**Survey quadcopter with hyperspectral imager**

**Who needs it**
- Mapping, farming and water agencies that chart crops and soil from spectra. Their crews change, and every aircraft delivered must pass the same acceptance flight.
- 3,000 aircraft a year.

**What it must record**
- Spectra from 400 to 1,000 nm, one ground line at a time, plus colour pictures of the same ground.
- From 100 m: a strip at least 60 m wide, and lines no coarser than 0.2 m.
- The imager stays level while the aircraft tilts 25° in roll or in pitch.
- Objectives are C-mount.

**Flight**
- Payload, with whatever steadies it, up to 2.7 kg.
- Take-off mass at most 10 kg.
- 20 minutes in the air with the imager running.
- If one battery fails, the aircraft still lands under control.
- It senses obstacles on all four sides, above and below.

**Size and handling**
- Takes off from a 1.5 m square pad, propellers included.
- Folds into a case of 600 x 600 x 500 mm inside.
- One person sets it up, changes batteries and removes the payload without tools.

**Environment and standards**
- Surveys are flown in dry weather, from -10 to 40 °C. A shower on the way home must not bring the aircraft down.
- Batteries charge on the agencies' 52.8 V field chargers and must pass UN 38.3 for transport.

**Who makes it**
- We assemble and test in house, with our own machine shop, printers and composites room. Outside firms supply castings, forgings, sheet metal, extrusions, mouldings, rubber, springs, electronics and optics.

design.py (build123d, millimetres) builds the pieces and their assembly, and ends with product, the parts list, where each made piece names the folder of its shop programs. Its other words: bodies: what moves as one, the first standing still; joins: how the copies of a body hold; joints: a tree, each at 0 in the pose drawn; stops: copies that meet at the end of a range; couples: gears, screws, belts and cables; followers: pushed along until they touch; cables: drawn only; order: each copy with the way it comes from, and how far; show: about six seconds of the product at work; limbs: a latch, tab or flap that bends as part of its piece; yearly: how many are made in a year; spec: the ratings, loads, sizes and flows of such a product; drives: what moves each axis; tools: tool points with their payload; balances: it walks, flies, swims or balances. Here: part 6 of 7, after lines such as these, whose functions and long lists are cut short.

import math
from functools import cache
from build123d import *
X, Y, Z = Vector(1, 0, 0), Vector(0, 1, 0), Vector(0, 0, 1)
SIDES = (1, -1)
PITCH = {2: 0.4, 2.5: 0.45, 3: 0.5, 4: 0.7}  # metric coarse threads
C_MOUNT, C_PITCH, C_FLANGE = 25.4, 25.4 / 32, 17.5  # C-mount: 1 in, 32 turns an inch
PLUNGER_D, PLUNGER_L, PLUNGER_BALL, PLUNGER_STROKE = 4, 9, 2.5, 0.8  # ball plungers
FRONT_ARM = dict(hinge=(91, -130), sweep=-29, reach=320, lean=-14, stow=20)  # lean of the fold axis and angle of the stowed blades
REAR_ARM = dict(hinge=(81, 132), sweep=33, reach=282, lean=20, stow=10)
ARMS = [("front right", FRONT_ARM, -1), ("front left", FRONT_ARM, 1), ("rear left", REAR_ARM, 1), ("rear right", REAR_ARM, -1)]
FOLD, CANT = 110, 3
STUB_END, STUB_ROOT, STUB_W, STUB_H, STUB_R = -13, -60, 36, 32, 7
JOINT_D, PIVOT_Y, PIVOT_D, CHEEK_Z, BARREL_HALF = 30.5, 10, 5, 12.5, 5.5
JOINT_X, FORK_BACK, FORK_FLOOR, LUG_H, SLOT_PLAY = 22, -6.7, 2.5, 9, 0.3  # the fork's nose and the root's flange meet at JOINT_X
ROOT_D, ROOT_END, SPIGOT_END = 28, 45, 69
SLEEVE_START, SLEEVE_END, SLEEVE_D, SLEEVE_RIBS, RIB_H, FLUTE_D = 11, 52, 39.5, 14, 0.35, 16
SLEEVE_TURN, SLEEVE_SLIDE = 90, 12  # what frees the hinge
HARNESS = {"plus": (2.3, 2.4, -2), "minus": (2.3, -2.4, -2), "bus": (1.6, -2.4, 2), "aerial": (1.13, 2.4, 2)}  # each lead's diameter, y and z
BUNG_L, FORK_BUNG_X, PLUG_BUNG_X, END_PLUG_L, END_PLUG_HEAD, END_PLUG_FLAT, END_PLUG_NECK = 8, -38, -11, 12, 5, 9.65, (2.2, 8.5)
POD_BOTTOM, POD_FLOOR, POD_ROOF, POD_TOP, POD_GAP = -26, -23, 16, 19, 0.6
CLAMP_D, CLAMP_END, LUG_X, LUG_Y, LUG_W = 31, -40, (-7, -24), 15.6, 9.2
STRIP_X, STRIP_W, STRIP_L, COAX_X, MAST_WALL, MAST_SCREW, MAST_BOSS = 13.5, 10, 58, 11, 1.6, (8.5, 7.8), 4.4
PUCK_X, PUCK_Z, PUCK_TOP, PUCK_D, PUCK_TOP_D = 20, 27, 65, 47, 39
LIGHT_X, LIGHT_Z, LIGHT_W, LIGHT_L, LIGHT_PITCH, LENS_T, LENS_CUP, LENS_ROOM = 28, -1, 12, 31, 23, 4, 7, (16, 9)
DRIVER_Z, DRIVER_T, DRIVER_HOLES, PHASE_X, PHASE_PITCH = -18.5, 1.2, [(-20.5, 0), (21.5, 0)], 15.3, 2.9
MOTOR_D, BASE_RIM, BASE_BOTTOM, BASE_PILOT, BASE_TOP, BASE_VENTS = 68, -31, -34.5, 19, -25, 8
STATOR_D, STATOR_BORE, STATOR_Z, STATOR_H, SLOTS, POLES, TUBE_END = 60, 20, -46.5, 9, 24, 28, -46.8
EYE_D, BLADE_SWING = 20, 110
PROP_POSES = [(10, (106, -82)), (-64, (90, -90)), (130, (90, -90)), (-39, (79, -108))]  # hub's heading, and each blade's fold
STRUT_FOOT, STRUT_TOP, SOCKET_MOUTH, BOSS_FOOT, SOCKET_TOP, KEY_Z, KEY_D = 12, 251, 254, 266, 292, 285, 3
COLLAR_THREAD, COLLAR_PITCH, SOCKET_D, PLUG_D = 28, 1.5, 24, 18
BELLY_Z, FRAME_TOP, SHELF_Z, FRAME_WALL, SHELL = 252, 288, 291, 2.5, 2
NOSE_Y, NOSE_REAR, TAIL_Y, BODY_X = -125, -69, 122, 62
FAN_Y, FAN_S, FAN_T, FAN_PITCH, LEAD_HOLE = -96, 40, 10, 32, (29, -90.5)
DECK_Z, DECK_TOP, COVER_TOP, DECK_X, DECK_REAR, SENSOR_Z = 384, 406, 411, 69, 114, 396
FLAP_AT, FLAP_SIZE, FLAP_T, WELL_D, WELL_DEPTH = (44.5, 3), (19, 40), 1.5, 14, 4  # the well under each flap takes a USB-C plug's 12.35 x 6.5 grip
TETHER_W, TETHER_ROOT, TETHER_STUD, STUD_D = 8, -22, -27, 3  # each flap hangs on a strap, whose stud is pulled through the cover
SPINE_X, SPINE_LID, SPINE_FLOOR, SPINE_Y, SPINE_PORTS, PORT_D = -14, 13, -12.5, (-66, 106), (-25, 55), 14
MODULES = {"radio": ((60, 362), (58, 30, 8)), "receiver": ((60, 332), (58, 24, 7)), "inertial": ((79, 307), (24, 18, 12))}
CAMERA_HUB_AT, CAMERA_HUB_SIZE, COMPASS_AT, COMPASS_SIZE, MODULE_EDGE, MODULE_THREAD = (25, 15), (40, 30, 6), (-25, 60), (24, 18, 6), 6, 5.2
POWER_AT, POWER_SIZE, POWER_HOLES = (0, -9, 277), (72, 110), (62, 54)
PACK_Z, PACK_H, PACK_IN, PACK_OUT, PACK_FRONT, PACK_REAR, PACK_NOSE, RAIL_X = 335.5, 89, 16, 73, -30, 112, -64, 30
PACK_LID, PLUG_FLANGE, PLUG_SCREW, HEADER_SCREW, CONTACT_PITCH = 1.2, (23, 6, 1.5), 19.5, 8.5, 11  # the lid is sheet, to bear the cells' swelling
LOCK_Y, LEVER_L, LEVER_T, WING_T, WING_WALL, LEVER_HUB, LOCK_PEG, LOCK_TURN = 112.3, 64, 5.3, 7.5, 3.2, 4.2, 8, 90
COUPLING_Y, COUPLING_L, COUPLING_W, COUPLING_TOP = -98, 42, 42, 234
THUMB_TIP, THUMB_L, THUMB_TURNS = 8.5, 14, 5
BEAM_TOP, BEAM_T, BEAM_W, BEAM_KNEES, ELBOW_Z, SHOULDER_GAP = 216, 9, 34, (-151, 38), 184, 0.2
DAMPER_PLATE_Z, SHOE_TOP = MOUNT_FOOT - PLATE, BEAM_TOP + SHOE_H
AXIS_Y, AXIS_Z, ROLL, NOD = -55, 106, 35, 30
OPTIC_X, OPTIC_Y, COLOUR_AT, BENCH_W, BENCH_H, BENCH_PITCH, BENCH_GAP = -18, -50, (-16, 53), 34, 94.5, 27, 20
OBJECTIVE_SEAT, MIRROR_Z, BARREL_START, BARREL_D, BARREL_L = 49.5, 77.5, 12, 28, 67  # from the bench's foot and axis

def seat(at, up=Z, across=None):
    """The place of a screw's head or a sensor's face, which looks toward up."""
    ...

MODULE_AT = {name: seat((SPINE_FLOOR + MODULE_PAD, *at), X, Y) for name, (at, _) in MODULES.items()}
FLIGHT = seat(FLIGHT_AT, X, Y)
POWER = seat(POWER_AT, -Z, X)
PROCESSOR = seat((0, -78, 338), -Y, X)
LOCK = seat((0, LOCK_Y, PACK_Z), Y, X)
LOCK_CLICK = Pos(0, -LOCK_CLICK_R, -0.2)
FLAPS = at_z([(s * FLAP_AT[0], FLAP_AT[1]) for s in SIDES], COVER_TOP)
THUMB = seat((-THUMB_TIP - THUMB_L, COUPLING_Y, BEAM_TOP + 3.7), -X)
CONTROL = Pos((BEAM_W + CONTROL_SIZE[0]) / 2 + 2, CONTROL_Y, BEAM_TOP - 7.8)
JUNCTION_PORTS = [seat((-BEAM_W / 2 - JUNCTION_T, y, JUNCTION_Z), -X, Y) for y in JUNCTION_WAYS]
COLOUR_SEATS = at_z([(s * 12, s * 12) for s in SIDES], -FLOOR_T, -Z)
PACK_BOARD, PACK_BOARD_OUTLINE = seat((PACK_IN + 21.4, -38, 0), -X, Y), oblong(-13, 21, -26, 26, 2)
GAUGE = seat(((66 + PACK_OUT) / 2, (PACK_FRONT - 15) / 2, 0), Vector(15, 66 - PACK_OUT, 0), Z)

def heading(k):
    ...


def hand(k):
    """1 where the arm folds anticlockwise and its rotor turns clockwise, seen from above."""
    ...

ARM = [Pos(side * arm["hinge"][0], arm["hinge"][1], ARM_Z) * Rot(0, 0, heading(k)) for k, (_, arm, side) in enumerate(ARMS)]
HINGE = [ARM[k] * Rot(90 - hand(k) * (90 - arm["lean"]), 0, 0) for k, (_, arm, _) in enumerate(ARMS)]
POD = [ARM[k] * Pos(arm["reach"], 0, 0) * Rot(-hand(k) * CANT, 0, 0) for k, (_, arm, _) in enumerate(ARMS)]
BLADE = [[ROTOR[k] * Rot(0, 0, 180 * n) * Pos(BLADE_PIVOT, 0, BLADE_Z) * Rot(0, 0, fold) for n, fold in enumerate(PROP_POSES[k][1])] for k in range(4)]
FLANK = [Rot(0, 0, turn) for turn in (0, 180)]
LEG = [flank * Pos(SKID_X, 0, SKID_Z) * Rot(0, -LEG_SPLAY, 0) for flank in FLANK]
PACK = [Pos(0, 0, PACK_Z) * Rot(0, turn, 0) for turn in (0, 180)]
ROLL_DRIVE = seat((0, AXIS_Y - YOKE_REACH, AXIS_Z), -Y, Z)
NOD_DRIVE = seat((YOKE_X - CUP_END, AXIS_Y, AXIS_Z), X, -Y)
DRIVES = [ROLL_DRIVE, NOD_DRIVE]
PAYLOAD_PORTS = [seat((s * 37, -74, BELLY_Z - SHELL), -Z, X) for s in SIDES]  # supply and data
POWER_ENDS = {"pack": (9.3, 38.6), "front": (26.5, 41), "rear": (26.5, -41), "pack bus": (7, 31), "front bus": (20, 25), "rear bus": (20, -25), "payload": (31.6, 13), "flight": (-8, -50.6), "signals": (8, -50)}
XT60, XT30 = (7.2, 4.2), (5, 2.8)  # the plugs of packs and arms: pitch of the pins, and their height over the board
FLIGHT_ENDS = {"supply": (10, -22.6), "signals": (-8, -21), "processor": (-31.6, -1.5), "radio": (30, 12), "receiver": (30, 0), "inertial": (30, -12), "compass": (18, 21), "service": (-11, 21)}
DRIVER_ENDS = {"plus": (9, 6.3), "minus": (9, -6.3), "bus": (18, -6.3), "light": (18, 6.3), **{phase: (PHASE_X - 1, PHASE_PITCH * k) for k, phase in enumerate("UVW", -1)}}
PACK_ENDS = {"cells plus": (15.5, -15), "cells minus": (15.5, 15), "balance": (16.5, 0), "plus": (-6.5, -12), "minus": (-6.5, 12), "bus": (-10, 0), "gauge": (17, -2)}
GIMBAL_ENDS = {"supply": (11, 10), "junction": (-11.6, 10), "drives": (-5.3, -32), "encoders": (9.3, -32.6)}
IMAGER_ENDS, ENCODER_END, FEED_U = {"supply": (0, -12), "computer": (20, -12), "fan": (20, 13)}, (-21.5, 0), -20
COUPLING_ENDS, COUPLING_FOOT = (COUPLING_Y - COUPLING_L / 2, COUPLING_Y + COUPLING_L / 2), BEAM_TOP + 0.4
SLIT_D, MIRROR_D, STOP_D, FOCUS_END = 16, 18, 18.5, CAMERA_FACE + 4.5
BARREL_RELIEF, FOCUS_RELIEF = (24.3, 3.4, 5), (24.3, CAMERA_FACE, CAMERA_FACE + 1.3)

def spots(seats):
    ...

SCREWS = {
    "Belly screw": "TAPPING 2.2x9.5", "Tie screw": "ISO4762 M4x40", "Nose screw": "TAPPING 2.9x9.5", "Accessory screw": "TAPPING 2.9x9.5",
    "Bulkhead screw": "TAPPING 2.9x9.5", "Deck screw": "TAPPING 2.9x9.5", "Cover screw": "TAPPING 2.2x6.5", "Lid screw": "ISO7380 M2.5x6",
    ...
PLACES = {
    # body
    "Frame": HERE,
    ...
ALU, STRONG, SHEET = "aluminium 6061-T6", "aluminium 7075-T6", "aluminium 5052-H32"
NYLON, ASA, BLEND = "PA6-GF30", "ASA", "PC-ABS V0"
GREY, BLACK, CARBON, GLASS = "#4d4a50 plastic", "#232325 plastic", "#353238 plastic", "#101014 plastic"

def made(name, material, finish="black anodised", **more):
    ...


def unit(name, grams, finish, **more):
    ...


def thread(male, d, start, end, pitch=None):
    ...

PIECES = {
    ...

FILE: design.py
    "Storage drive": unit("solid-state drive 1 TB, M.2 2280 on its carrier, 3.3 V 4 W", 16, BLACK),
    "Imager board": made("Imager board", "FR4", "green"),
    "Side plug": unit("push-pull panel socket with plug, keyed, 8 mm", 5, "blackened steel"),
    "Port module": unit("panel module with USB socket and power key, 5 V", 5, BLACK),
    "Window": unit("plane window 44 x 19 x 1, coated 400 to 1000 nm", 2.1, "clear glass", material="glass"),
    "Optical bench": made("Optical bench", ALU, threads=[thread(False, C_MOUNT, (0, 0, OBJECTIVE_SEAT), (0, 0, OBJECTIVE_SEAT + 5), C_PITCH), thread(False, C_MOUNT, (0, BENCH_W / 2, MIRROR_Z), (0, BENCH_W / 2 - 5.5, MIRROR_Z), C_PITCH)]),
    "Objective": unit("C-mount objective 16 mm F/2.4, 400 to 1000 nm", 55, GLASS, threads=[thread(True, C_MOUNT, (0, 0, OBJECTIVE_SEAT), (0, 0, OBJECTIVE_SEAT + 4), C_PITCH)]),
    "Slit": unit("mounted air slit 25 microns x 11.3", 1, "blackened steel"),
    "Fold mirror": unit("rod mirror 18 mm, 45 degrees, protected silver", 10, "chrome", material="glass"),
    "Lens barrel": made("Lens barrel", ALU, threads=[thread(True, C_MOUNT, (0, 0, 0), (0, 0, 3.4), C_PITCH)]),
    "Barrel stay": made("Barrel stay", ALU),
    "Achromat": unit("six-element flat-field lens in a 20 mm cell, f 35 mm F/2.4, image circle 14 mm, 400 to 1000 nm", 16, "clear glass", material="glass"),
    "Lens spacer": made("Lens spacer", ALU),
    "Grating": unit("prism-grating-prism 20 mm, volume holographic, 400 to 1000 nm", 19, "clear glass", material="glass"),
    "Focus ring": made("Focus ring", ALU, threads=[thread(True, C_MOUNT, (0, 0, FOCUS_END), (0, 0, FOCUS_RELIEF[2]), C_PITCH)]),
    "Keel": made("Keel", NYLON, GREY),
    "Focus screw": {"bought": "ISO4026 M3x4", "finish": "blackened steel"},
    "Line camera": unit("CMOS camera 1920 x 1200, 12 bit, USB 3.0, C-mount, with an order-blocking filter on its sensor, 5 V 3 W", 55, "black anodised", threads=[thread(False, C_MOUNT, (0, 0, 0), (0, 0, 5), C_PITCH)]),
    "Colour camera": unit("colour camera 5 MP with lens, USB, 5 V 2 W", 45, GLASS, threads=[thread(False, 2.5, (x, y, 0), (x, y, 7.5)) for x, y in spots(COLOUR_SEATS)]),
    **{name: {"bought": size, "finish": "blackened steel"} for name, size in SCREWS.items()},
}


def copies(*names):
    return [f"{name}-{n + 1}" for name in names for n in range(len(PLACES[name]))]


def share(k, count, *names):
    """The copies that belong to the k-th of count like limbs."""
    return [copy for name in names for per in [len(PLACES[name]) // count] for copy in copies(name)[k * per:(k + 1) * per]]


def on_arm(k, *names):
    return share(k, 4, *names)


def on_pair(k, *names):
    return share(k % 2, 2, *names)


def place_of(copy):
    name, _, number = copy.rpartition("-")
    return PLACES[name][int(number) - 1]


def point(place, *at):
    return [round(v, 3) for v in (place * Pos(*at or (0, 0, 0))).position]


def way(place, direction=Z):
    return [round(v, 6) for v in (place * Pos(direction)).position - place.position]


def arm_tube(k):
    return on_pair(k, "Front tube" if k < 2 else "Rear tube")


def blades(k):
    return share(k // 2, 2, "Clockwise blade" if k % 2 else "Anticlockwise blade")


def mast(k):
    return on_pair(k, "Antenna cover", "Antenna board") if k < 2 else on_pair(k, "Puck base", "Satellite antenna", "Puck dome")


def bearing(kind, *numbers):
    return [f"{kind} bearing {ring}-{n}" for n in numbers for ring in ("outer", "inner")]


def numbered(name, *numbers):
    return [f"{name}-{n}" for n in numbers]


def bungs(k):
    """The one in the fork, and the one in the tube's plug."""
    return numbered("Harness bung", k + 1, k + 5)


NAMES = [name for name, _, _ in ARMS]
DRIVE_FIXED = ("Gimbal cup", "Gimbal spring", "Slot liner", "Cup screw", "Gimbal stator", "Gimbal winding", "Encoder board", "Encoder cap", "Cap screw")
DRIVE_TURNING = ("Gimbal shaft", "Gimbal magnet ring", "Encoder magnet", "Shaft sleeve")
BODIES = {"airframe": ["Frame-1"], "battery lock": ["Lock lever-1"], "lock detent": ["Detent ball-1"], "coupling screw": ["Thumb screw-1"]}
for k, name in enumerate(NAMES):
    BODIES[f"{name} arm"] = arm_tube(k) + mast(k) + bungs(k)[1:] + on_arm(k, "Arm root", "Tube plug", "Motor mount", "Clamp cap", "Clamp screw", "Driver plate", "Thermal pad", "Driver board", "Driver screw", "Light board", "Light lens",
                                                         "Light screw", "Mast screw", "Motor base", "Phase sleeve", "Motor screw", "Stator core", "Stator winding", "Motor bearing outer", "Motor spring")
    BODIES[f"{name} sleeve"] = on_arm(k, "Lock sleeve", "Sleeve ring")
    BODIES[f"{name} rotor"] = on_arm(k, "Motor bearing inner", "Motor shaft", "Shaft clip", "Motor bell", "Magnet ring", "Propeller hub", "Blade pin", "Blade washer", "Blade spring", "Blade plate", "Pin clip", "Hub screw")
    BODIES.update({f"{name} blade {n + 1}": list(pair) for n, pair in enumerate(zip(blades(k), on_arm(k, "Blade bush")))})
for k, name in enumerate(("left battery", "right battery")):
    BODIES[name] = on_pair(k, "Battery case", "Battery lid", "Cell stack", "Cell foam", "Vent patch", "Battery board", "Battery board screw", "Battery plug", "Plug screw", "Charge gauge")
for k, name in enumerate(("left", "right")):
    BODIES[f"{name} leg"], BODIES[f"{name} collar"] = on_pair(k, "Leg ferrule", "Strut", "Skid tee", "Skid", "Skid cap"), on_pair(k, "Leg collar")
BODIES["arch"] = [*copies(*list(PLACES)[list(PLACES).index("Gimbal beam"):list(PLACES).index("Yoke")]), *on_pair(0, *DRIVE_FIXED), *numbered("Gimbal bearing outer", 1, 2, 5)]
BODIES["band"] = [*copies("Yoke", "Stop pin", "Motor bar", "Idler bar", "Bar screw", "Cable guide", "Guide screw", "Roll pin", "Pin sleeve"), "Stop pad-1", *on_pair(0, *DRIVE_TURNING), *on_pair(1, *DRIVE_FIXED), *on_arm(0, "Shaft screw"), *on_arm(2, "Shaft screw"),
                  *numbered("Gimbal bearing inner", 1, 2, 5), *numbered("Gimbal bearing outer", 3, 4, 6)]
BODIES["imager"] = [*copies(*list(PLACES)[list(PLACES).index("Imager case"):], "Pitch pin"), "Fan-2", "Fan-3", "Stop pad-2", *on_pair(1, *DRIVE_TURNING), *on_arm(1, "Shaft screw"), *on_arm(3, "Shaft screw"), *numbered("Gimbal bearing inner", 3, 4, 6)]


def joined(these, those, how):
    return [[a, b, how] for a, b in zip(these, those * len(these) if len(those) == 1 else those)]


EYES, RANGERS, BEACONS = copies("Vision camera"), copies("Infrared ranger"), copies("Beacon")
SENSORS = {"Nose-1": EYES[:2] + RANGERS[:1] + ["Pilot camera-1"], "Deck-1": EYES[2:8] + RANGERS[1:4], "Deck cover-1": EYES[8:10] + RANGERS[4:5] + BEACONS[:2], "Belly cover-1": EYES[10:] + RANGERS[5:] + BEACONS[2:]}
# Nose, bulkhead, deck and the battery's plug are bedded on a bead of silicone; deck cover and spine lid lie on one that has cured first, so that they come off again. None is drawn
# Tube, root and plug are bonded in a jig that sets the plug's flats to the motor's cant from the fork's flats; a leg's jig does the same for key slot and skid.
JOINS = [
    *joined(copies("Antenna board"), copies("Antenna cover"), "glue"),
    *[join for shell, sensors in SENSORS.items() for join in joined(sensors, [shell], "glue")],
    *joined(copies("Ejector"), ["Bulkhead-1"], "glue"),
    *joined(copies("Junction socket"), ["Junction block-1"], "glue"), *joined(copies("Beam sleeve"), ["Gimbal beam-1"], "glue"), ["Pin sleeve-1", "Roll pin-1", "glue"], *joined(copies("Payload socket"), ["Belly cover-1"], "glue"), *joined(copies("Mount insert"), ["Frame-1"] * 2 + ["Keel-1"] * 2, "press"), *joined(copies("Side insert"), ["Frame-1"], "press"), ["Keel-1", "Frame-1", "weld"], *joined(copies("Leg socket"), copies("Leg bracket"), "glue"),
    *[join for part in ("Battery lid", "Cell stack", "Charge gauge") for join in joined(copies(part), copies("Battery case"), "glue")],
    *[join for part in ("Cell foam", "Vent patch") for join in joined(copies(part), copies("Battery lid"), "glue")],
    *joined(copies("Service socket"), ["Deck cover-1"], "glue"), ["Spine bush-1", "Spine-1", "press"], *joined(copies("Port flap"), ["Deck cover-1"], "snap"),
    *[join for a, b, how in (("Catch pin", "Hinge fork", "press"), ("Driver plate", "Motor mount", "glue"), ("Thermal pad", "Driver plate", "glue"), ("Stator core", "Motor base", "glue"), ("Magnet ring", "Motor bell", "glue"), ("Leg key", "Leg socket", "press"),
                             ("Leg ferrule", "Strut", "glue"), ("Strut", "Skid tee", "glue"), ("Skid", "Skid tee", "glue"), ("Satellite antenna", "Puck base", "glue"), ("Puck dome", "Puck base", "glue"),
                             ("Gimbal stator", "Gimbal cup", "glue"), ("Gimbal magnet ring", "Gimbal shaft", "glue"), ("Encoder magnet", "Gimbal shaft", "glue"),
                             ("Shaft sleeve", "Gimbal shaft", "glue"), ("Phase sleeve", "Motor base", "glue")) for join in joined(copies(a), copies(b), how)],
    *[join for k in range(4) for join in (
        *joined(on_arm(k, "Arm root", "Tube plug"), arm_tube(k), "glue"), *joined(bungs(k), on_arm(k, "Hinge fork", "Tube plug"), "press"), *joined(on_arm(k, "Motor mount", "Clamp cap"), arm_tube(k), "clamp"),
        *joined(on_arm(k, "Motor bearing outer")[1:], on_arm(k, "Motor base"), "glue"), *joined(on_arm(k, "Motor bearing inner"), on_arm(k, "Motor shaft"), "press"), *joined(on_arm(k, "Blade pin"), on_arm(k, "Propeller hub"), "press"),
        *joined(on_arm(k, "Blade bush"), blades(k), "glue"))],
    *[join for k in range(2) for join in joined(on_pair(k, "Skid cap"), on_pair(k, "Skid"), "press")],
    *joined(copies("Slot liner"), ["Front leg-1", "Motor bar-1"], "glue"),
    *joined(numbered("Gimbal bearing outer", 1, 3), copies("Gimbal cup"), "glue"),
    *joined(copies("Gimbal bearing inner"), [*numbered("Gimbal shaft", 1, 1, 2, 2), "Roll pin-1", "Pitch pin-1"], "press"),
    *joined(copies("Standoff"), ["Right panel-1"] * 4 + ["Left panel-1"] * 4, "press"), *joined(copies("Side plug"), ["Right panel-1"], "glue"),
    ["Stop pin-1", "Yoke-1", "press"], ["Stop post-1", "Left panel-1", "press"], *joined(copies("Stop pad"), copies("Stop pin", "Stop post"), "press"),
    ["Heat sink-1", "Computer-1", "glue"], *joined(copies("Port module", "Case floor", "Case tie"), ["Imager case-1"], "glue"), ["Window-1", "Case floor-1", "glue"],
    *joined(copies("Slit", "Fold mirror"), ["Optical bench-1"], "glue"), *joined(copies("Achromat", "Lens spacer", "Grating", "Barrel stay"), ["Lens barrel-1"], "glue"),
]


def hinge(name, on, moves, place, **more):
    return {"name": name, "type": "hinge", "on": on, "moves": moves, "at": point(place), "axis": way(place), **more}


def stowed(k):
    """What is set before an arm folds: its sleeve is turned and slid back, and the blades are laid side by side out of the way; a front arm folds after the rear one."""
    front, rear = min(k, 3 - k), max(k, 3 - k)
    turn = lambda n, angle: {f"{NAMES[n]} rotor": (heading(n) + 90 - PROP_POSES[n][0] + hand(n) * angle + 180) % 360 - 180,
                             **{f"{NAMES[n]} blade {b + 1}": s * 90 - fold for b, (s, fold) in enumerate(zip(SIDES, PROP_POSES[n][1])) if fold != s * 90}}
    freed = lambda n: {f"{NAMES[n]} sleeve.turn": SLEEVE_TURN, f"{NAMES[n]} sleeve.slide": SLEEVE_SLIDE}
    first = {**freed(rear), **turn(rear, REAR_ARM["stow"])}
    if k == rear:
        return {**first, **turn(front, 180)}
    return {**first, f"{NAMES[rear]} fold": FOLD, **freed(front), **turn(front, FRONT_ARM["stow"])}


# The lock sleeve rides on the arm. It holds the arm open, and the pivot's friction holds it wherever else it is put.
JOINTS, STOPS, COUPLES = [], [], []
for k, name in enumerate(NAMES):
    along_tube = ARMS[k][1]["reach"] + CLAMP_END - SLEEVE_END
    JOINTS += [hinge(f"{name} fold", "airframe", f"{name} arm", HINGE[k] * Pos(0, PIVOT_Y, 0), range=[0, FOLD], after=stowed(k), holds_by=[on_arm(k, "Pivot washer")[0], *on_arm(k, "Arm root")]),
               {**hinge(f"{name} sleeve", f"{name} arm", f"{name} sleeve", HINGE[k] * seat((JOINT_X, 0, 0), X), holds_by=on_arm(k, "Sleeve ring") + arm_tube(k)),
                "type": "turn-slide", "range": {"turn": [0, SLEEVE_TURN], "slide": [0, along_tube]}, "after": {f"{name} sleeve.turn": SLEEVE_TURN}},
               hinge(f"{name} rotor", f"{name} arm", f"{name} rotor", POD[k] * Pos(0, 0, STATOR_Z))]
    STOPS += [{"joint": f"{name} fold", "at": at, "between": on_arm(k, "Arm root", "Hinge fork")} for at in (0, FOLD)]
    STOPS += [{"joint": f"{name} sleeve.slide", "at": at, "between": on_arm(k, "Lock sleeve", piece)} for at, piece in ((0, "Arm root"), (along_tube, "Motor mount"))]
    STOPS += [{"joint": f"{name} sleeve.turn", "at": at, "between": on_arm(k, "Lock sleeve", piece)} for at, piece in ((0, "Hinge fork"), (SLEEVE_TURN, "Catch pin"))]
    for n, fold in enumerate(PROP_POSES[k][1]):
        swing = [-BLADE_SWING - fold, BLADE_SWING - fold]
        other_open = {f"{name} blade {2 - n}": -PROP_POSES[k][1][1 - n]}  # folded to the same side, the two blades meet before the peg stops them
        JOINTS.append(hinge(f"{name} blade {n + 1}", f"{name} rotor", f"{name} blade {n + 1}", BLADE[k][n], range=swing, after=other_open, holds_by=[on_arm(k, "Blade spring")[n], blades(k)[n]]))
        STOPS += [{"joint": f"{name} blade {n + 1}", "at": at, "between": [blades(k)[n], *on_arm(k, "Propeller hub")]} for at in swing]
JOINTS += [hinge("gimbal roll", "arch", "band", ROLL_DRIVE, range=[-ROLL, ROLL]), hinge("gimbal pitch", "band", "imager", NOD_DRIVE, range=[-NOD, NOD]),
           hinge("battery lock", "airframe", "battery lock", LOCK, range=[0, LOCK_TURN], holds_by=["Detent ball-1", "Lock lever-1"]),
           {**hinge("lock detent", "airframe", "lock detent", LOCK * LOCK_CLICK, range=[0, PLUNGER_STROKE]), "type": "slide", "axis": way(LOCK, -Z)},
           *[{**hinge(name, "airframe", name, PACK[k] * seat((RAIL_X, 0, 0), Y), range=[0, 130], after={"battery lock": LOCK_TURN}, comes_out=True), "type": "slide"} for k, name in enumerate(("left battery", "right battery"))]]
# A leg is pulled out of its socket when its collar is unscrewed; the collar stays on the strut.
for k, name in enumerate(("left", "right")):
    mouth, run = LEG[k] * seat((0, 0, SOCKET_MOUTH), -Z), BOSS_FOOT - 1 - SOCKET_MOUTH + 1
    turns = 360 * run / COLLAR_PITCH
    JOINTS += [{**hinge(f"{name} leg", "airframe", f"{name} leg", mouth, range=[0, 40], after={f"{name} collar.turn": turns}, comes_out=True, lifted=True, holds_by=on_pair(k, "Leg collar", "Leg ferrule")), "type": "slide"},
               {**hinge(f"{name} collar", f"{name} leg", f"{name} collar", mouth, holds_by=on_pair(k, "Leg collar", "Leg socket")), "type": "turn-slide", "range": {"turn": [0, turns], "slide": [0, run]}}]
    STOPS += [{"joint": f"{name} leg", "at": 0, "between": on_pair(k, "Leg ferrule", "Leg socket")}, {"joint": f"{name} collar.slide", "at": 0, "between": on_pair(k, "Leg collar", "Leg ferrule")}]
    COUPLES.append({"follows": f"{name} collar.slide", "drive": f"{name} collar.turn", "ratio": COLLAR_PITCH / 360, "between": on_pair(k, "Leg socket", "Leg collar")})
# Roll and pitch each have their whole range alone. The controller limits them where they combine, as the imager's upper corners then come up to the beam.
# The whole payload slides aft out of its dovetail when the thumb screw is backed out of the shoe's notch.
JOINTS += [{**hinge("coupling screw", "airframe", "coupling screw", THUMB, range=[0, 360 * THUMB_L / PITCH[3]], holds_by=["Thumb screw-1", "Coupling shoe-1"], comes_out=True), "type": "screw", "pitch": PITCH[3]},
           {**hinge("payload", "airframe", "arch", seat((0, COUPLING_Y, SHOE_TOP), Y), range=[0, COUPLING_ENDS[1] - BEAM_KNEES[0]], after={"coupling screw": 360 * THUMB_TURNS}, comes_out=True, holds_by=["Thumb screw-1", "Coupling shoe-1"]), "type": "slide"}]
STOPS += [{"joint": "payload", "at": 0, "between": ["Coupling shoe-1", "Coupling block-1"]}, {"joint": "coupling screw", "at": 0, "between": ["Thumb screw-1", "Coupling shoe-1"]}]

LIMBS = [{"name": f"{name} flap", "of": f"Port flap-{k + 1}", "box": [[-FLAP_SIZE[0], TETHER_ROOT, -WELL_DEPTH - 1], [FLAP_SIZE[0], FLAP_SIZE[1], 2]], "at": point(FLAPS[k] * Pos(0, TETHER_ROOT, 0)), "axis": [1, 0, 0], "range": [0, 100]}
         for k, name in enumerate(("left", "right"))]
STOPS += [{"joint": "battery lock", "at": at, "between": ["Lock lever-1", "Lock base-1"]} for at in (0, LOCK_TURN)]
FOLLOWERS = [{"joint": "lock detent", "between": ["Detent ball-1", "Lock lever-1"], "toward": -1}]
STOPS += [{"joint": f"gimbal {name}", "at": s * swing, "between": on_pair(k, "Stop pad", "Gimbal cup")} for k, (name, swing) in enumerate((("roll", ROLL), ("pitch", NOD))) for s in SIDES]


# Order of assembly
def put(these, direction, travel=40, place=Location()):
    return {"put": [these] if isinstance(these, str) else these, "from": way(place, Vector(direction)), "travel": travel}


def fit(these, travel=25, direction=Z):
    """Each copy comes along an axis of its own; those that come the same way, in one step."""
    ways = {}
    for copy in these:
        ways.setdefault(tuple(way(place_of(copy), direction)), []).append(copy)
    return [put(some, along, travel) for along, some in ways.items()]


def group(name, first, *steps):
    return {"group": name, "steps": [{"put": [first] if isinstance(first, str) else first}, *steps]}


def arm_steps(k):
    name, hinge_at, pod, own = NAMES[k], HINGE[k], POD[k], lambda *names: on_arm(k, *names)
    if k < 2:
        aerial = group(f"{name} aerial", mast(k)[0], put(mast(k)[1], -Z, 65, pod))
    else:
        aerial = group(f"{name} aerial", mast(k)[0], put(mast(k)[1], Z, 20, pod), put(mast(k)[2], Z, 45, pod))
    return [
        group(f"{name} stator", own("Stator core", "Stator winding")),
        group(f"{name} bell", own("Motor bell"), put(own("Magnet ring"), Z, 20, pod)),
        group(f"{name} shaft", own("Motor shaft"), put(bearing("Motor", 2 * k + 2), Z, 30, pod)),  # both bearings are pressed by their inner rings
        group(f"{name} motor", own("Motor base"), put(f"@{name} stator", -Z, 20, pod), put(f"@{name} shaft", -Z, 30, pod), put(own("Motor spring"), Z, 12, pod), put(bearing("Motor", 2 * k + 1), Z, 10, pod),
              *fit(own("Shaft clip"), 15, -X), *fit(own("Phase sleeve"), 15)),
        *[group(f"{name} blade {n + 1}", blade, put(bush, Z, 10, pod)) for n, (blade, bush) in enumerate(zip(blades(k), own("Blade bush")))],
        group(f"{name} propeller", own("Propeller hub"), *fit(own("Blade pin"), 15), *fit(own("Blade washer"), 14, -Z), *[put(f"@{name} blade {n}", -Z, 15, pod) for n in (1, 2)[::-hand(k)]], *fit(own("Blade spring"), 12, -Z),
              put(own("Blade plate"), -Z, 10, pod), *fit(own("Pin clip"), 10, -X)),
        group(f"{name} mount", own("Motor mount"), put(own("Driver plate"), Z, 35, pod), put(f"@{name} motor", -Z, 15, pod), *fit(own("Motor screw", "Thermal pad"), 35), put(own("Driver board"), Z, 30, pod), *fit(own("Driver screw"), 30)),
        aerial,
        group(f"{name} plug", own("Tube plug"), put(bungs(k)[1], -X, 15, pod)),
        group(f"{name} cap", own("Clamp cap"), *fit(own("Light board")), *fit(own("Light lens")), *fit(own("Light screw")), put(f"@{name} aerial", Z, 15, pod), *fit(own("Mast screw"), 45)),
        group(f"{name} sleeve", own("Lock sleeve"), {"put": own("Sleeve ring"), "in_place": "opened"}),
        group(f"{name} arm", own("Hinge fork"), put(own("Catch pin"), Z, 10, hinge_at), put(own("Arm root"), X, 40, hinge_at), put(own("Pivot washer"), Y, 20, hinge_at), put(own("Pivot bolt"), Z, 35, hinge_at), put(own("Pivot spring"), -Z, 15, hinge_at),
              put(own("Pivot nut"), -Z, 15, hinge_at), put(arm_tube(k), X, 30, hinge_at), {**put(f"@{name} sleeve", X, ARMS[k][1]["reach"], hinge_at), "turn": {"at": point(hinge_at), "axis": way(hinge_at, X), "angle": SLEEVE_TURN}}, put(bungs(k)[0], -X, 15, hinge_at), put(f"@{name} plug", X, 20, pod),
              put(f"@{name} mount", -Z, 25, pod), put(f"@{name} cap", Z, 45, pod), *fit(own("Clamp screw")),
              put(f"@{name} bell", -Z, 25, pod), put(f"@{name} propeller", -Z, 15, pod), *fit(own("Hub screw"))),
    ]


def drive_steps(k, name, end_plate):
    at, own = DRIVES[k], lambda *names: on_pair(k, *names)
    return [group(f"{name} stator", own("Gimbal stator", "Gimbal winding")),
            group(f"{name} cup", own("Gimbal cup"), put(f"@{name} stator", Z, 20, at)),
            group(f"{name} shaft", own("Gimbal shaft"), put(own("Gimbal magnet ring"), Z, 25, at), put(bearing("Gimbal", 2 * k + 1), -Z, 15, at), put(bearing("Gimbal", 2 * k + 2), Z, 15, at)),
            group(f"{name} drive", end_plate, put(own("Gimbal spring"), -Z, 15, at), put(f"@{name} shaft", -Z, 20, at), put(f"@{name} cup", -Z, 30, at), *fit(own("Cup screw")),
                  put(own("Shaft sleeve", "Slot liner"), Z, 40, at), put(own("Encoder magnet"), Z, 10, at), put(own("Encoder board"), Z, 10, at), put(own("Encoder cap"), Z, 12, at), *fit(own("Cap screw")))]


def pack_steps(k):
    at, own = PACK[k], lambda *names: on_pair(k, *names)
    return [group(f"lid {k + 1}", own("Battery lid"), put(own("Cell foam", "Vent patch"), X, 10, at)),
            group(f"battery {k + 1}", own("Battery case"), *fit(own("Charge gauge"), 10), put(own("Battery plug"), -Y, 15, at), *fit(own("Plug screw")), put(own("Battery board"), -X, 30, at),
                  *fit(own("Battery board screw"), 30), put(own("Cell stack"), -X, 60, at), put(f"@lid {k + 1}", -X, 10, at))]


def leg_steps(k):
    at, own = LEG[k], lambda *names: on_pair(k, *names)
    return [group(f"socket {k + 1}", own("Leg socket"), *fit(own("Leg key"), 30)), group(f"bracket {k + 1}", own("Leg bracket"), put(f"@socket {k + 1}", -Z, 35, at)),
            group(f"leg {k + 1}", own("Skid tee"), put(own("Skid"), Y, 190, at), *fit(own("Skid cap")), put(own("Strut"), Z, 35, at), put(own("Leg collar"), Z, 20, at), put(own("Leg ferrule"), Z, 30, at))]


def from_inside(sensors, lift):
    return [{"put": [copy], "path": [way(place_of(copy), Z * -6), list(lift)]} for copy in sensors]


ORDER = [
    *[step for k in range(4) for step in arm_steps(k)], *leg_steps(0), *leg_steps(1), *pack_steps(0), *pack_steps(1),
    group("lock base", "Lock base-1", put(["Detent body-1", "Detent ball-1"], -Y, 15)),
    group("spine", "Spine-1", *fit(copies("Spine bush")), put(copies("Flight board", "Radio", "Satellite receiver", "Inertial unit"), X), *fit(copies("Flight board screw", "Module screw"), 30),
          put("@lock base", Y), *fit(copies("Lock base screw"))),
    group("bulkhead", "Bulkhead-1", put(copies("Battery header", "Ejector"), Y), *fit(copies("Header screw")), put("Vision processor-1", -Y), *fit(copies("Processor screw"))),
    group("nose", "Nose-1", put(SENSORS["Nose-1"][:3], Y, 70), put("Pilot camera-1", -Y), *fit(copies("Accessory screw")), put("@bulkhead", Y), *fit(copies("Bulkhead screw"))),
    group("deck", "Deck-1", *from_inside(SENSORS["Deck-1"], (0, 0, 30)), put(copies("Camera hub", "Compass"), Z), *fit(copies("Deck module screw"))),
    group("deck cover", "Deck cover-1", put(SENSORS["Deck cover-1"] + copies("Service socket"), -Z), put(copies("Port flap"), Z)),
    group("belly", "Belly cover-1", *fit(SENSORS["Belly cover-1"], 25, -Z), put(copies("Payload socket"), -Z)),
    group("junction", "Junction block-1", *fit(copies("Junction socket"), 10)),
    group("controller", "Controller tray-1", put("Gimbal board-1", Z), put("Controller lid-1", Z), *fit(copies("Controller screw"))),
    group("beam", "Gimbal beam-1", *fit(copies("Beam sleeve"), 10), put("Coupling shoe-1", Z), *fit(copies("Shoe screw")), put("@controller", X), *fit(copies("Tray screw")), put("@junction", -X), *fit(copies("Junction screw"))),
    group("coupling", "Coupling block-1", put(copies("Damper"), Z)),
    group("mount", "Damper plate-1", put("Mount bracket-1", Z), *fit(copies("Bracket screw")), put("@coupling", -Z), *fit(copies("Damper screw")), *fit(copies("Cord stop"), 8)),
    *drive_steps(0, "roll", "Front leg-1"), *drive_steps(1, "pitch", "Motor bar-1"),
    # The grating is turned to a mark that is made with the barrel screwed home; the camera is focused on the slit and squared to it before its ring is locked.
    group("barrel", "Lens barrel-1", *[put(copy, -Y, 60) for copy in ("Achromat-2", "Lens spacer-2", "Grating-1", "Lens spacer-1", "Achromat-1")]),
    group("camera", "Focus ring-1", put("Line camera-1", Y)),
    group("optics", "Optical bench-1", put("Slit-1", -Z, 75), put("Objective-1", -Z, 60), put("Fold mirror-1", Z), put("@barrel", Y), put("Barrel stay-1", Y), put("@camera", Y), *fit(copies("Focus screw"))),
    group("left panel", "Left panel-1", put(copies("Standoff")[4:], X), put("Stop post-1", -X), put("Stop pad-2", X), put(copies("Imager board", "Storage drive"), -X), *fit(copies("Standoff screw")[4:])),
    group("pitch pin", "Pitch pin-1", put(bearing("Gimbal", 6), -X)), group("roll pin", "Roll pin-1", put(bearing("Gimbal", 5), Y)),
    group("right panel", "Right panel-1", put(copies("Standoff")[:4] + copies("Side plug"), -X), put("@pitch pin", -X), *fit(on_arm(3, "Shaft screw")), put("Computer-1", X), *fit(copies("Standoff screw")[:4]),
          put("Heat sink-1", X), put("Fan-2", X), *fit(copies("Sink screw"))),
    group("front yoke", "Yoke-1", put("Stop pin-1", -Y), put("Stop pad-1", -Y), put("@roll drive", -Y), *fit(on_arm(0, "Shaft screw"))),
    group("rear yoke", "Yoke-2", put("@roll pin", Y), put("Pin sleeve-1", Y), *fit(on_arm(2, "Shaft screw"))),
    group("idler bar", "Idler bar-1", put("Cable guide-1", X), *fit(copies("Guide screw"))),
    # The hood's ties are bonded in a jig that holds their threads at the panels' pitch.
    group("hood", "Imager case-1", put(copies("Case tie"), -Z, 140), {"put": ["Port module-1"], "path": [[0, 6, 0], [-90, 0, 0]]}, {"put": ["Fan-3"], "path": [[0, -4, 0], [60, 0, 0]]},
          *fit(copies("Intake screw")), {"put": copies("Intake nut"), "path": [[0, -8, 0], [60, 0, 0]]}, *fit(copies("Front screw")), {"put": copies("Front nut"), "path": [[0, 8, 0], [0, 0, -30]]}),
    group("gimbal", "Case floor-1", put("Window-1", Z), put("@hood", Z, 20),
          put("@left panel", X), put("Edge frame-1", X), *fit(on_pair(0, "Edge screw")), put("@pitch drive", X), *fit(on_arm(1, "Shaft screw"), 120),
          *[{"put": [copy], "path": [[0, 0, 4], [-70, 0, 0]]} for copy in ("@optics", "Colour camera-1")], *fit(copies("Floor screw")), put("@right panel", -X, 50), put("Edge frame-2", -X), *fit(on_pair(1, "Edge screw")),
          put("@front yoke", -Y), put("@rear yoke", Y), *fit(on_pair(0, "Bar screw")), put("@idler bar", -X), *fit(on_pair(1, "Bar screw")), put("Rear leg-1", Y),
          put("@beam", Z), *fit(copies("Lap screw"), 15)),
    {"put": ["Frame-1"]}, put("Keel-1", -Z), *fit(copies("Mount insert", "Side insert")), *[put(f"@bracket {k + 1}", X, 25, FLANK[k]) for k in range(2)], *fit(copies("Side screw")),
    put("Fan-1", Z), *fit(copies("Fan screw")), put("@nose", Z), *fit(copies("Nose screw"), 45),
    put("@spine", Z), *fit(copies("Spine foot screw"), 45), put("@deck", Z), *fit(copies("Spine head screw", "Deck screw"), 30),
    *[step for k, name in enumerate(NAMES) for step in (put(f"@{name} arm", X, 35, ARM[k]), *fit(on_arm(k, "Stub screw"), 15))],
    put("Power board-1", -Z), *fit(copies("Power board screw"), 35), put(copies("Leg tie"), -Z), *fit(copies("Tie washer")), *fit(copies("Tie screw"), 45), put("@belly", -Z), *fit(copies("Belly screw")),
    # Spine and deck stay open until the leads of arms, nose, power board and belly are plugged in.
    {"put": ["Spine lid-1"], "path": [[3, 0, 0], [0, 190, 0]]}, *fit(copies("Lid screw")), put("@deck cover", Z), *fit(copies("Cover screw")), *[put(f"@leg {k + 1}", -Z, 45, LEG[k]) for k in range(2)],
    put("@mount", -Y, 70), *fit(copies("Mount screw", "Hanger screw")), {"put": ["@gimbal"], "path": [[0, COUPLING_L + 6, 0], [0, 0, -20]]}, *fit(copies("Thumb screw")),
    *[{"put": [f"@battery {k + 1}"], "from": [0, 1, 0], "travel": 190} for k in range(2)], put("Lock lever-1", Y), put("Lock washer-1", Y), put("Lock screw-1", Y),
]

# Rails. Main: two 12-cell packs in parallel, 52.8 V, 38 A rated and 80 A at peak, each through two 25 A fuses and the two-way switch on its battery board, a blade header and two 3.5 mm leads to an XT60 plug on the power board.
#   Avionics: 12 V 3 A and 5 V 3 A from converters on the power board, by plugs of 3 A a contact to the flight board and on to the vision processor.
#   Payload: 13.6 V 5 A for the gimbal's drives and 13.6 V 3 A for the imager, each from its own converter, by the left payload socket.
# Lift motors: each has a driver board in its arm's end, which measures its current and holds it to 20 A. It is fed through a 20 A fuse and an XT30 plug by two 2.3 mm leads, and feeds the arm's light.
# Braking: the packs take the rotors' current. If they refuse it, the drivers let the rotors coast above 55 V, and a clamp on the power board holds the bus at 56 V meanwhile.
# Two CAN buses: one for the four drivers alone, one for the packs and the payload. Each pack's transceiver is isolated from its cells.
# Gimbal motors and encoders: two three-phase drivers (1.7 A rated and 2.5 A at peak, which give 0.17 and 0.25 N m) and two inputs on the gimbal board, by flat leads down the front leg and through the roll shaft.
# Imager: a flat lead through both hollow shafts to the imager board, which feeds computer and intake fan; cameras, drive, port and the sink's fan hang on the computer. Its pictures go by the right payload socket to the vision processor.
# Vision cameras, rangers and beacons: the nose's go to the vision processor, as do the nose fan and the left service socket; all others to the camera hub.
# Radio, receiver, inertial unit, compass and right service socket: flight board. The radio takes its video from the vision processor by Ethernet.
# There is no wired stop: the flight controller stops the motors on the pilot's command, and each pack's key opens its switch and puts its board to sleep.
# Leads that pass a hollow shaft, a pin or a bush are threaded with their crimped contacts, and these are then clicked into the plug's housing.
RED, DARK, BUS, COAX, FLAT = "#b3261e plastic", "black rubber", "#55585c plastic", "#6b4a2f plastic", "#b9772a plastic"
BEND, WORLD = 3.3, Location()  # bend radius, in diameters
WAVES, WAVE_STEP, WAVE_RISE = 9, 20, 7.5  # the harness lies in waves in the tube, and pays out 30 mm as the arm folds


def lead(d, finish, *runs):
    """A cable with rounded corners. A run is a body, the frame that it is measured in, and its corners."""
    path = [(body, (frame * Pos(*at)).position) for body, frame, *points in runs for at in points]
    through = [(*path[0], path[1][1] - path[0][1])]
    for (_, a), (body, b), (_, c) in zip(path, path[1:], path[2:]):
        u, v = (b - a).normalized(), (c - b).normalized()
        half, radius = math.radians(u.get_angle(v)) / 2, BEND * d
        reach, bulge = radius * math.tan(half), radius / math.cos(half) - radius
        through += [(body, b - u * reach, u), (body, b + (v - u).normalized() * bulge, u + v), (body, b + v * reach, v)] if half > 0.08 else [(body, b, u + v)]
    through.append((*path[-1], path[-1][1] - path[-2][1]))
    return {"d": d, "finish": finish, "through": [[body, [round(v, 2) for v in at], [round(v, 4) for v in along.normalized()]] for body, at, along in through]}


def fixed(*points, frame=WORLD):
    return "airframe", frame, *points


def on_arch(*points, frame=WORLD):
    return "arch", frame, *points


def module_top(name):
    return MODULE_AT[name].position.X + MODULES[name][1][2]


def off_power(end, side, high):
    """From an upright socket on the power board."""
    u, v = POWER_ENDS[end]
    return fixed((side * u, v, 1.6), (side * u, v, 1.6 + high), frame=POWER)


def off_edge(end, side, across, high, length):
    """From a socket whose mouth lies at the power board's front or rear edge."""
    u, v = POWER_ENDS[end]
    return fixed(*[(side * u + across, v + math.copysign(run, v), 1.6 + high) for run in (0, length)], frame=POWER)


def arm_leads(k):
    body, side, front, pod = f"{NAMES[k]} arm", ARMS[k][2], k < 2, POD[k]
    top, row = DRIVER_Z + DRIVER_T, "front" if front else "rear"
    start = SPIGOT_END + 6
    waves = [(start, 0), *[(start + WAVE_STEP * (n + 0.5), WAVE_RISE * (-1) ** n) for n in range(WAVES)], (start + WAVE_STEP * WAVES, 0)]
    hinge_run = lambda y, z: (fixed((STUB_ROOT - 3, y, z), (FORK_BUNG_X + BUNG_L, y, z), frame=ARM[k]), (body, ARM[k], (ROOT_END, y, z), *[(x, y, z + rise) for x, rise in waves]),
                              (body, pod, (PLUG_BUNG_X - 4, y, z), (-1.5, y, z)))
    pin = XT30[0] / 2 * (1 if front else -1)
    starts = {"plus": [off_edge(row, side, pin, XT30[1], 30)], "minus": [off_edge(row, side, -pin, XT30[1], 30)], "bus": [off_power(f"{row} bus", side, 10), fixed((side * 32, -76 if front else 62, POWER_AT[2] - 11.6))]}
    for end, finish in (("plus", RED), ("minus", DARK), ("bus", BUS)):
        d, y, z = HARNESS[end]
        yield lead(d, finish, *starts[end], *hinge_run(y, z), (body, pod, (*DRIVER_ENDS[end], z), (*DRIVER_ENDS[end], top)))
    x, y, z = 2.5 + 1.5 * side, SPINE_PORTS[1] + (4.5 - side * 0.8) * (-1 if front else 1), 356 + 6 * side if front else 332 + 5 * side
    aerial = [(COAX_X - 0.5, 0, POD_TOP + 2), (STRIP_X - 0.6, 0, POD_TOP + STRIP_L / 2 + FEED_U)] if front else [(COAX_X - 0.5, 0, PUCK_Z + 2)]
    d, *offset = HARNESS["aerial"]
    yield lead(d, COAX, fixed((module_top("radio" if front else "receiver"), y, z), (x, y, z), (x, y, 281), *([(side * 20, -45, 281), (side * 35, -78, 281)] if front else [(side * 24, 80, 279)])), *hinge_run(*offset),
               (body, pod, (COAX_X - 0.5, 0, offset[1]), *aerial))
    for phase in "UVW":
        x, y = DRIVER_ENDS[phase]
        yield lead(1.4, DARK, (body, pod, (x, y, DRIVER_Z), (x, y, DRIVER_Z - 1.3), (PHASE_X, 0.6 * y, POD_FLOOR + 0.4), (PHASE_X + 1.2, 0.6 * y, BASE_BOTTOM + 0.3), (18.6, 0.6 * y, STATOR_Z + STATOR_H + 1)))
    yield lead(1.2, BUS, (body, pod, (*DRIVER_ENDS["light"], top), (*DRIVER_ENDS["light"], -11), (19, 0, LIGHT_Z), (LIGHT_X, 0, LIGHT_Z)))


def pack_leads(k):
    body, side, card = ("left battery", "right battery")[k], SIDES[k], PACK[k] * PACK_BOARD
    cells, plug = 25, -16  # their faces, along the board
    for end, d, finish, high, to in (("cells plus", 2.8, RED, 11, cells), ("cells minus", 2.8, DARK, 11, cells), ("balance", 1, FLAT, 7, cells), ("plus", 2.8, RED, 11, plug), ("minus", 2.8, DARK, 11, plug), ("bus", 1, BUS, 6, plug)):
        u, v = PACK_ENDS[end]
        yield lead(d, finish, (body, card, (u, v, 1.6), (u, v, high), (to, v, high)))
    u, v = PACK_ENDS["gauge"]
    yield lead(0.8, FLAT, (body, card, (u, v, 0), (u, v, -9)), (body, PACK[k] * GAUGE, (0, 0, -8), (0, 0, -0.6)))
    (pitch, high), to_header = XT60, lambda x, y, z, low: fixed((side * x, y, POWER_AT[2] - 1.6 - low), (side * x, y, PACK_Z + z), (side * x, NOSE_REAR - 8, PACK_Z + z))
    for end, s, finish in zip(("plus", "minus"), SIDES, (RED, DARK)):  # each goes to the blade that meets the pack's own lead of that pole
        y, blade = LEAD_HOLE[1] - 1 + s * side * 2.3, math.copysign(CONTACT_PITCH, (card * Pos(*PACK_ENDS[end])).position.Z - PACK_Z)
        rise = [(RAIL_X, FRAME_TOP + 12), (RAIL_X + 5, PACK_Z - 2 * CONTACT_PITCH), (RAIL_X + 5, PACK_Z + blade)] if blade > 0 else [(RAIL_X, PACK_Z + blade)]  # the upper one passes beside the lower
        yield lead(3.5, finish, off_edge("pack", side, s * pitch / 2, high, 31 - s * side * 2),
                   fixed(*[(side * x, y, z) for x, z in ((RAIL_X, POWER_AT[2] - 1.6 - high), *rise)], (side * RAIL_X, NOSE_REAR - 8, PACK_Z + blade)))
    yield lead(1.4, BUS, off_power("pack bus", side, 11), to_header(RAIL_X - 4.4, LEAD_HOLE[1], 0, 11))


def body_leads():
    flight = lambda end, high: fixed((*FLIGHT_ENDS[end], 1.6), (*FLIGHT_ENDS[end], 1.6 + high), frame=FLIGHT)
    behind = lambda copy, clear: fixed(*[(0, 0, -{"Beacon": 7, "Pilot camera": 26}.get(copy.rpartition("-")[0], 9) - more) for more in (0, clear)], frame=place_of(copy))
    hub, top, back, (fore, aft) = DECK_Z + SHELL + CAMERA_HUB_SIZE[2], PROCESSOR.position.Z + 23, PROCESSOR.position.Y, SPINE_PORTS
    u, v = FLIGHT_ENDS["supply"]
    yield lead(2.4, RED, off_edge("flight", 1, 0, 1.2, 13), fixed((-4.5, aft, 285), (-4.5, aft, 303.5)), fixed((u, v - 11, 2.8), (u, v, 2.8), frame=FLIGHT))
    yield lead(1.6, BUS, off_power("signals", 1, 10), fixed((1, aft, POWER_AT[2] - 11.6), (1, aft, 316)), fixed(*[(*FLIGHT_ENDS["signals"], z) for z in (12.5, 1.6)], frame=FLIGHT))
    u, v = FLIGHT_ENDS["processor"]
    yield lead(2, BUS, fixed((u, v, 2.6), (u - 4, v, 2.6), frame=FLIGHT), fixed((-2.5, SPINE_Y[0] + 11, PACK_Z), (-2.5, back, PACK_Z)))
    yield lead(2.4, DARK, fixed((2.5, back, PACK_Z), (2.5, SPINE_Y[0] + 13, PACK_Z), (9, -40, 345), (9, 44, 368), (module_top("radio"), 44, 368)))  # Ethernet: the pilot's and the payload's pictures go to the radio
    for end, y, z in (("radio", 38, 358), ("receiver", 38, 334), ("inertial", 74, 307)):
        yield lead(1.4, BUS, flight(end, 15), fixed((8.1, y, z), (module_top(end), y, z)))
    (x, y), low = COMPASS_AT, DECK_Z + SHELL + COMPASS_SIZE[2]
    yield lead(1.2, BUS, flight("compass", 11), fixed((4, aft, 372), (4, aft, 401), (x, y, 401), (x, y, low)))
    (x, y), z = FLAP_AT, COVER_TOP - WELL_DEPTH - 4.5
    yield lead(1.4, BUS, flight("service", 9), fixed((2.1, fore, z), (-x, fore, z), (-x, y - 5.5, z)))
    yield lead(1.4, BUS, fixed((x, y - 5.5, z), (x, -40, z), (3, -58, SENSOR_Z), (3, -81.5, SENSOR_Z), (3, -81.5, top)))
    yield lead(1.2, RED, fixed((-10, FAN_Y + 17.5, FRAME_TOP + FAN_T), (-10, -78.8, 306)))
    for copy, x in zip(SENSORS["Nose-1"], (11, -11, 6, -6)):
        yield lead(1, FLAT, behind(copy, 12), fixed((x, -81.5, top + 14), (x, -81.5, top)))
    yield lead(2.4, BUS, fixed((25, -3, hub - 3), (25, -14, hub - 3), (0, -50, SENSOR_Z), (0, -81.5, SENSOR_Z), (0, -81.5, top)))
    ports = [(15 + 6.5 * (n % 4), 1 + 7 * (n // 4)) for n in range(19)]  # on the camera hub
    for n, copy in enumerate(SENSORS["Deck-1"] + SENSORS["Deck cover-1"]):
        yield lead(0.8, FLAT, behind(copy, 7 if n < 9 else 3), fixed((*ports[n], hub + 3.5 + n % 5), (*ports[n], hub)))
    for n, copy in enumerate(SENSORS["Belly cover-1"]):
        y = aft + 1.2 * (n - 2)
        start = behind(copy, 4) if n > 2 else fixed((0, 6, -7.5), (0, 10, -7.5), (0, 14, -17), frame=place_of(copy))
        yield lead(0.8, FLAT, start, fixed((-2, y, 264 + n), (-2, y, hub + 3 + n), (*ports[14 + n], hub + 3 + n), (*ports[14 + n], hub)))
    (supply, data), (u, v) = (port.position for port in PAYLOAD_PORTS), POWER_ENDS["payload"]
    yield lead(2.4, RED, fixed((u, v, 2.8), (u + 12, v, 2.8), frame=POWER), fixed((u + 12, -58, 272), (supply.X, supply.Y, 272), (supply.X, supply.Y, supply.Z + 9)))
    yield lead(1.6, DARK, fixed((data.X, data.Y, data.Z + 9), (data.X, data.Y, 277), (-32, -85, 282), (-32, -85, 319), (-19, back - 0.8, 319)))
    x, y = GIMBAL_ENDS["supply"]
    yield lead(2.4, DARK, fixed((0, 0, 5), (0, 0, 15), frame=PAYLOAD_PORTS[0]), on_arch((36, y - 14, 24), (36, y, 2.8), (x, y, 2.8), frame=CONTROL))
    yield lead(2, DARK, fixed((0, 0, 5), (0, 0, 18), frame=PAYLOAD_PORTS[1]), on_arch((0, 0, 17), (0, 0, 1), frame=JUNCTION_PORTS[2]))
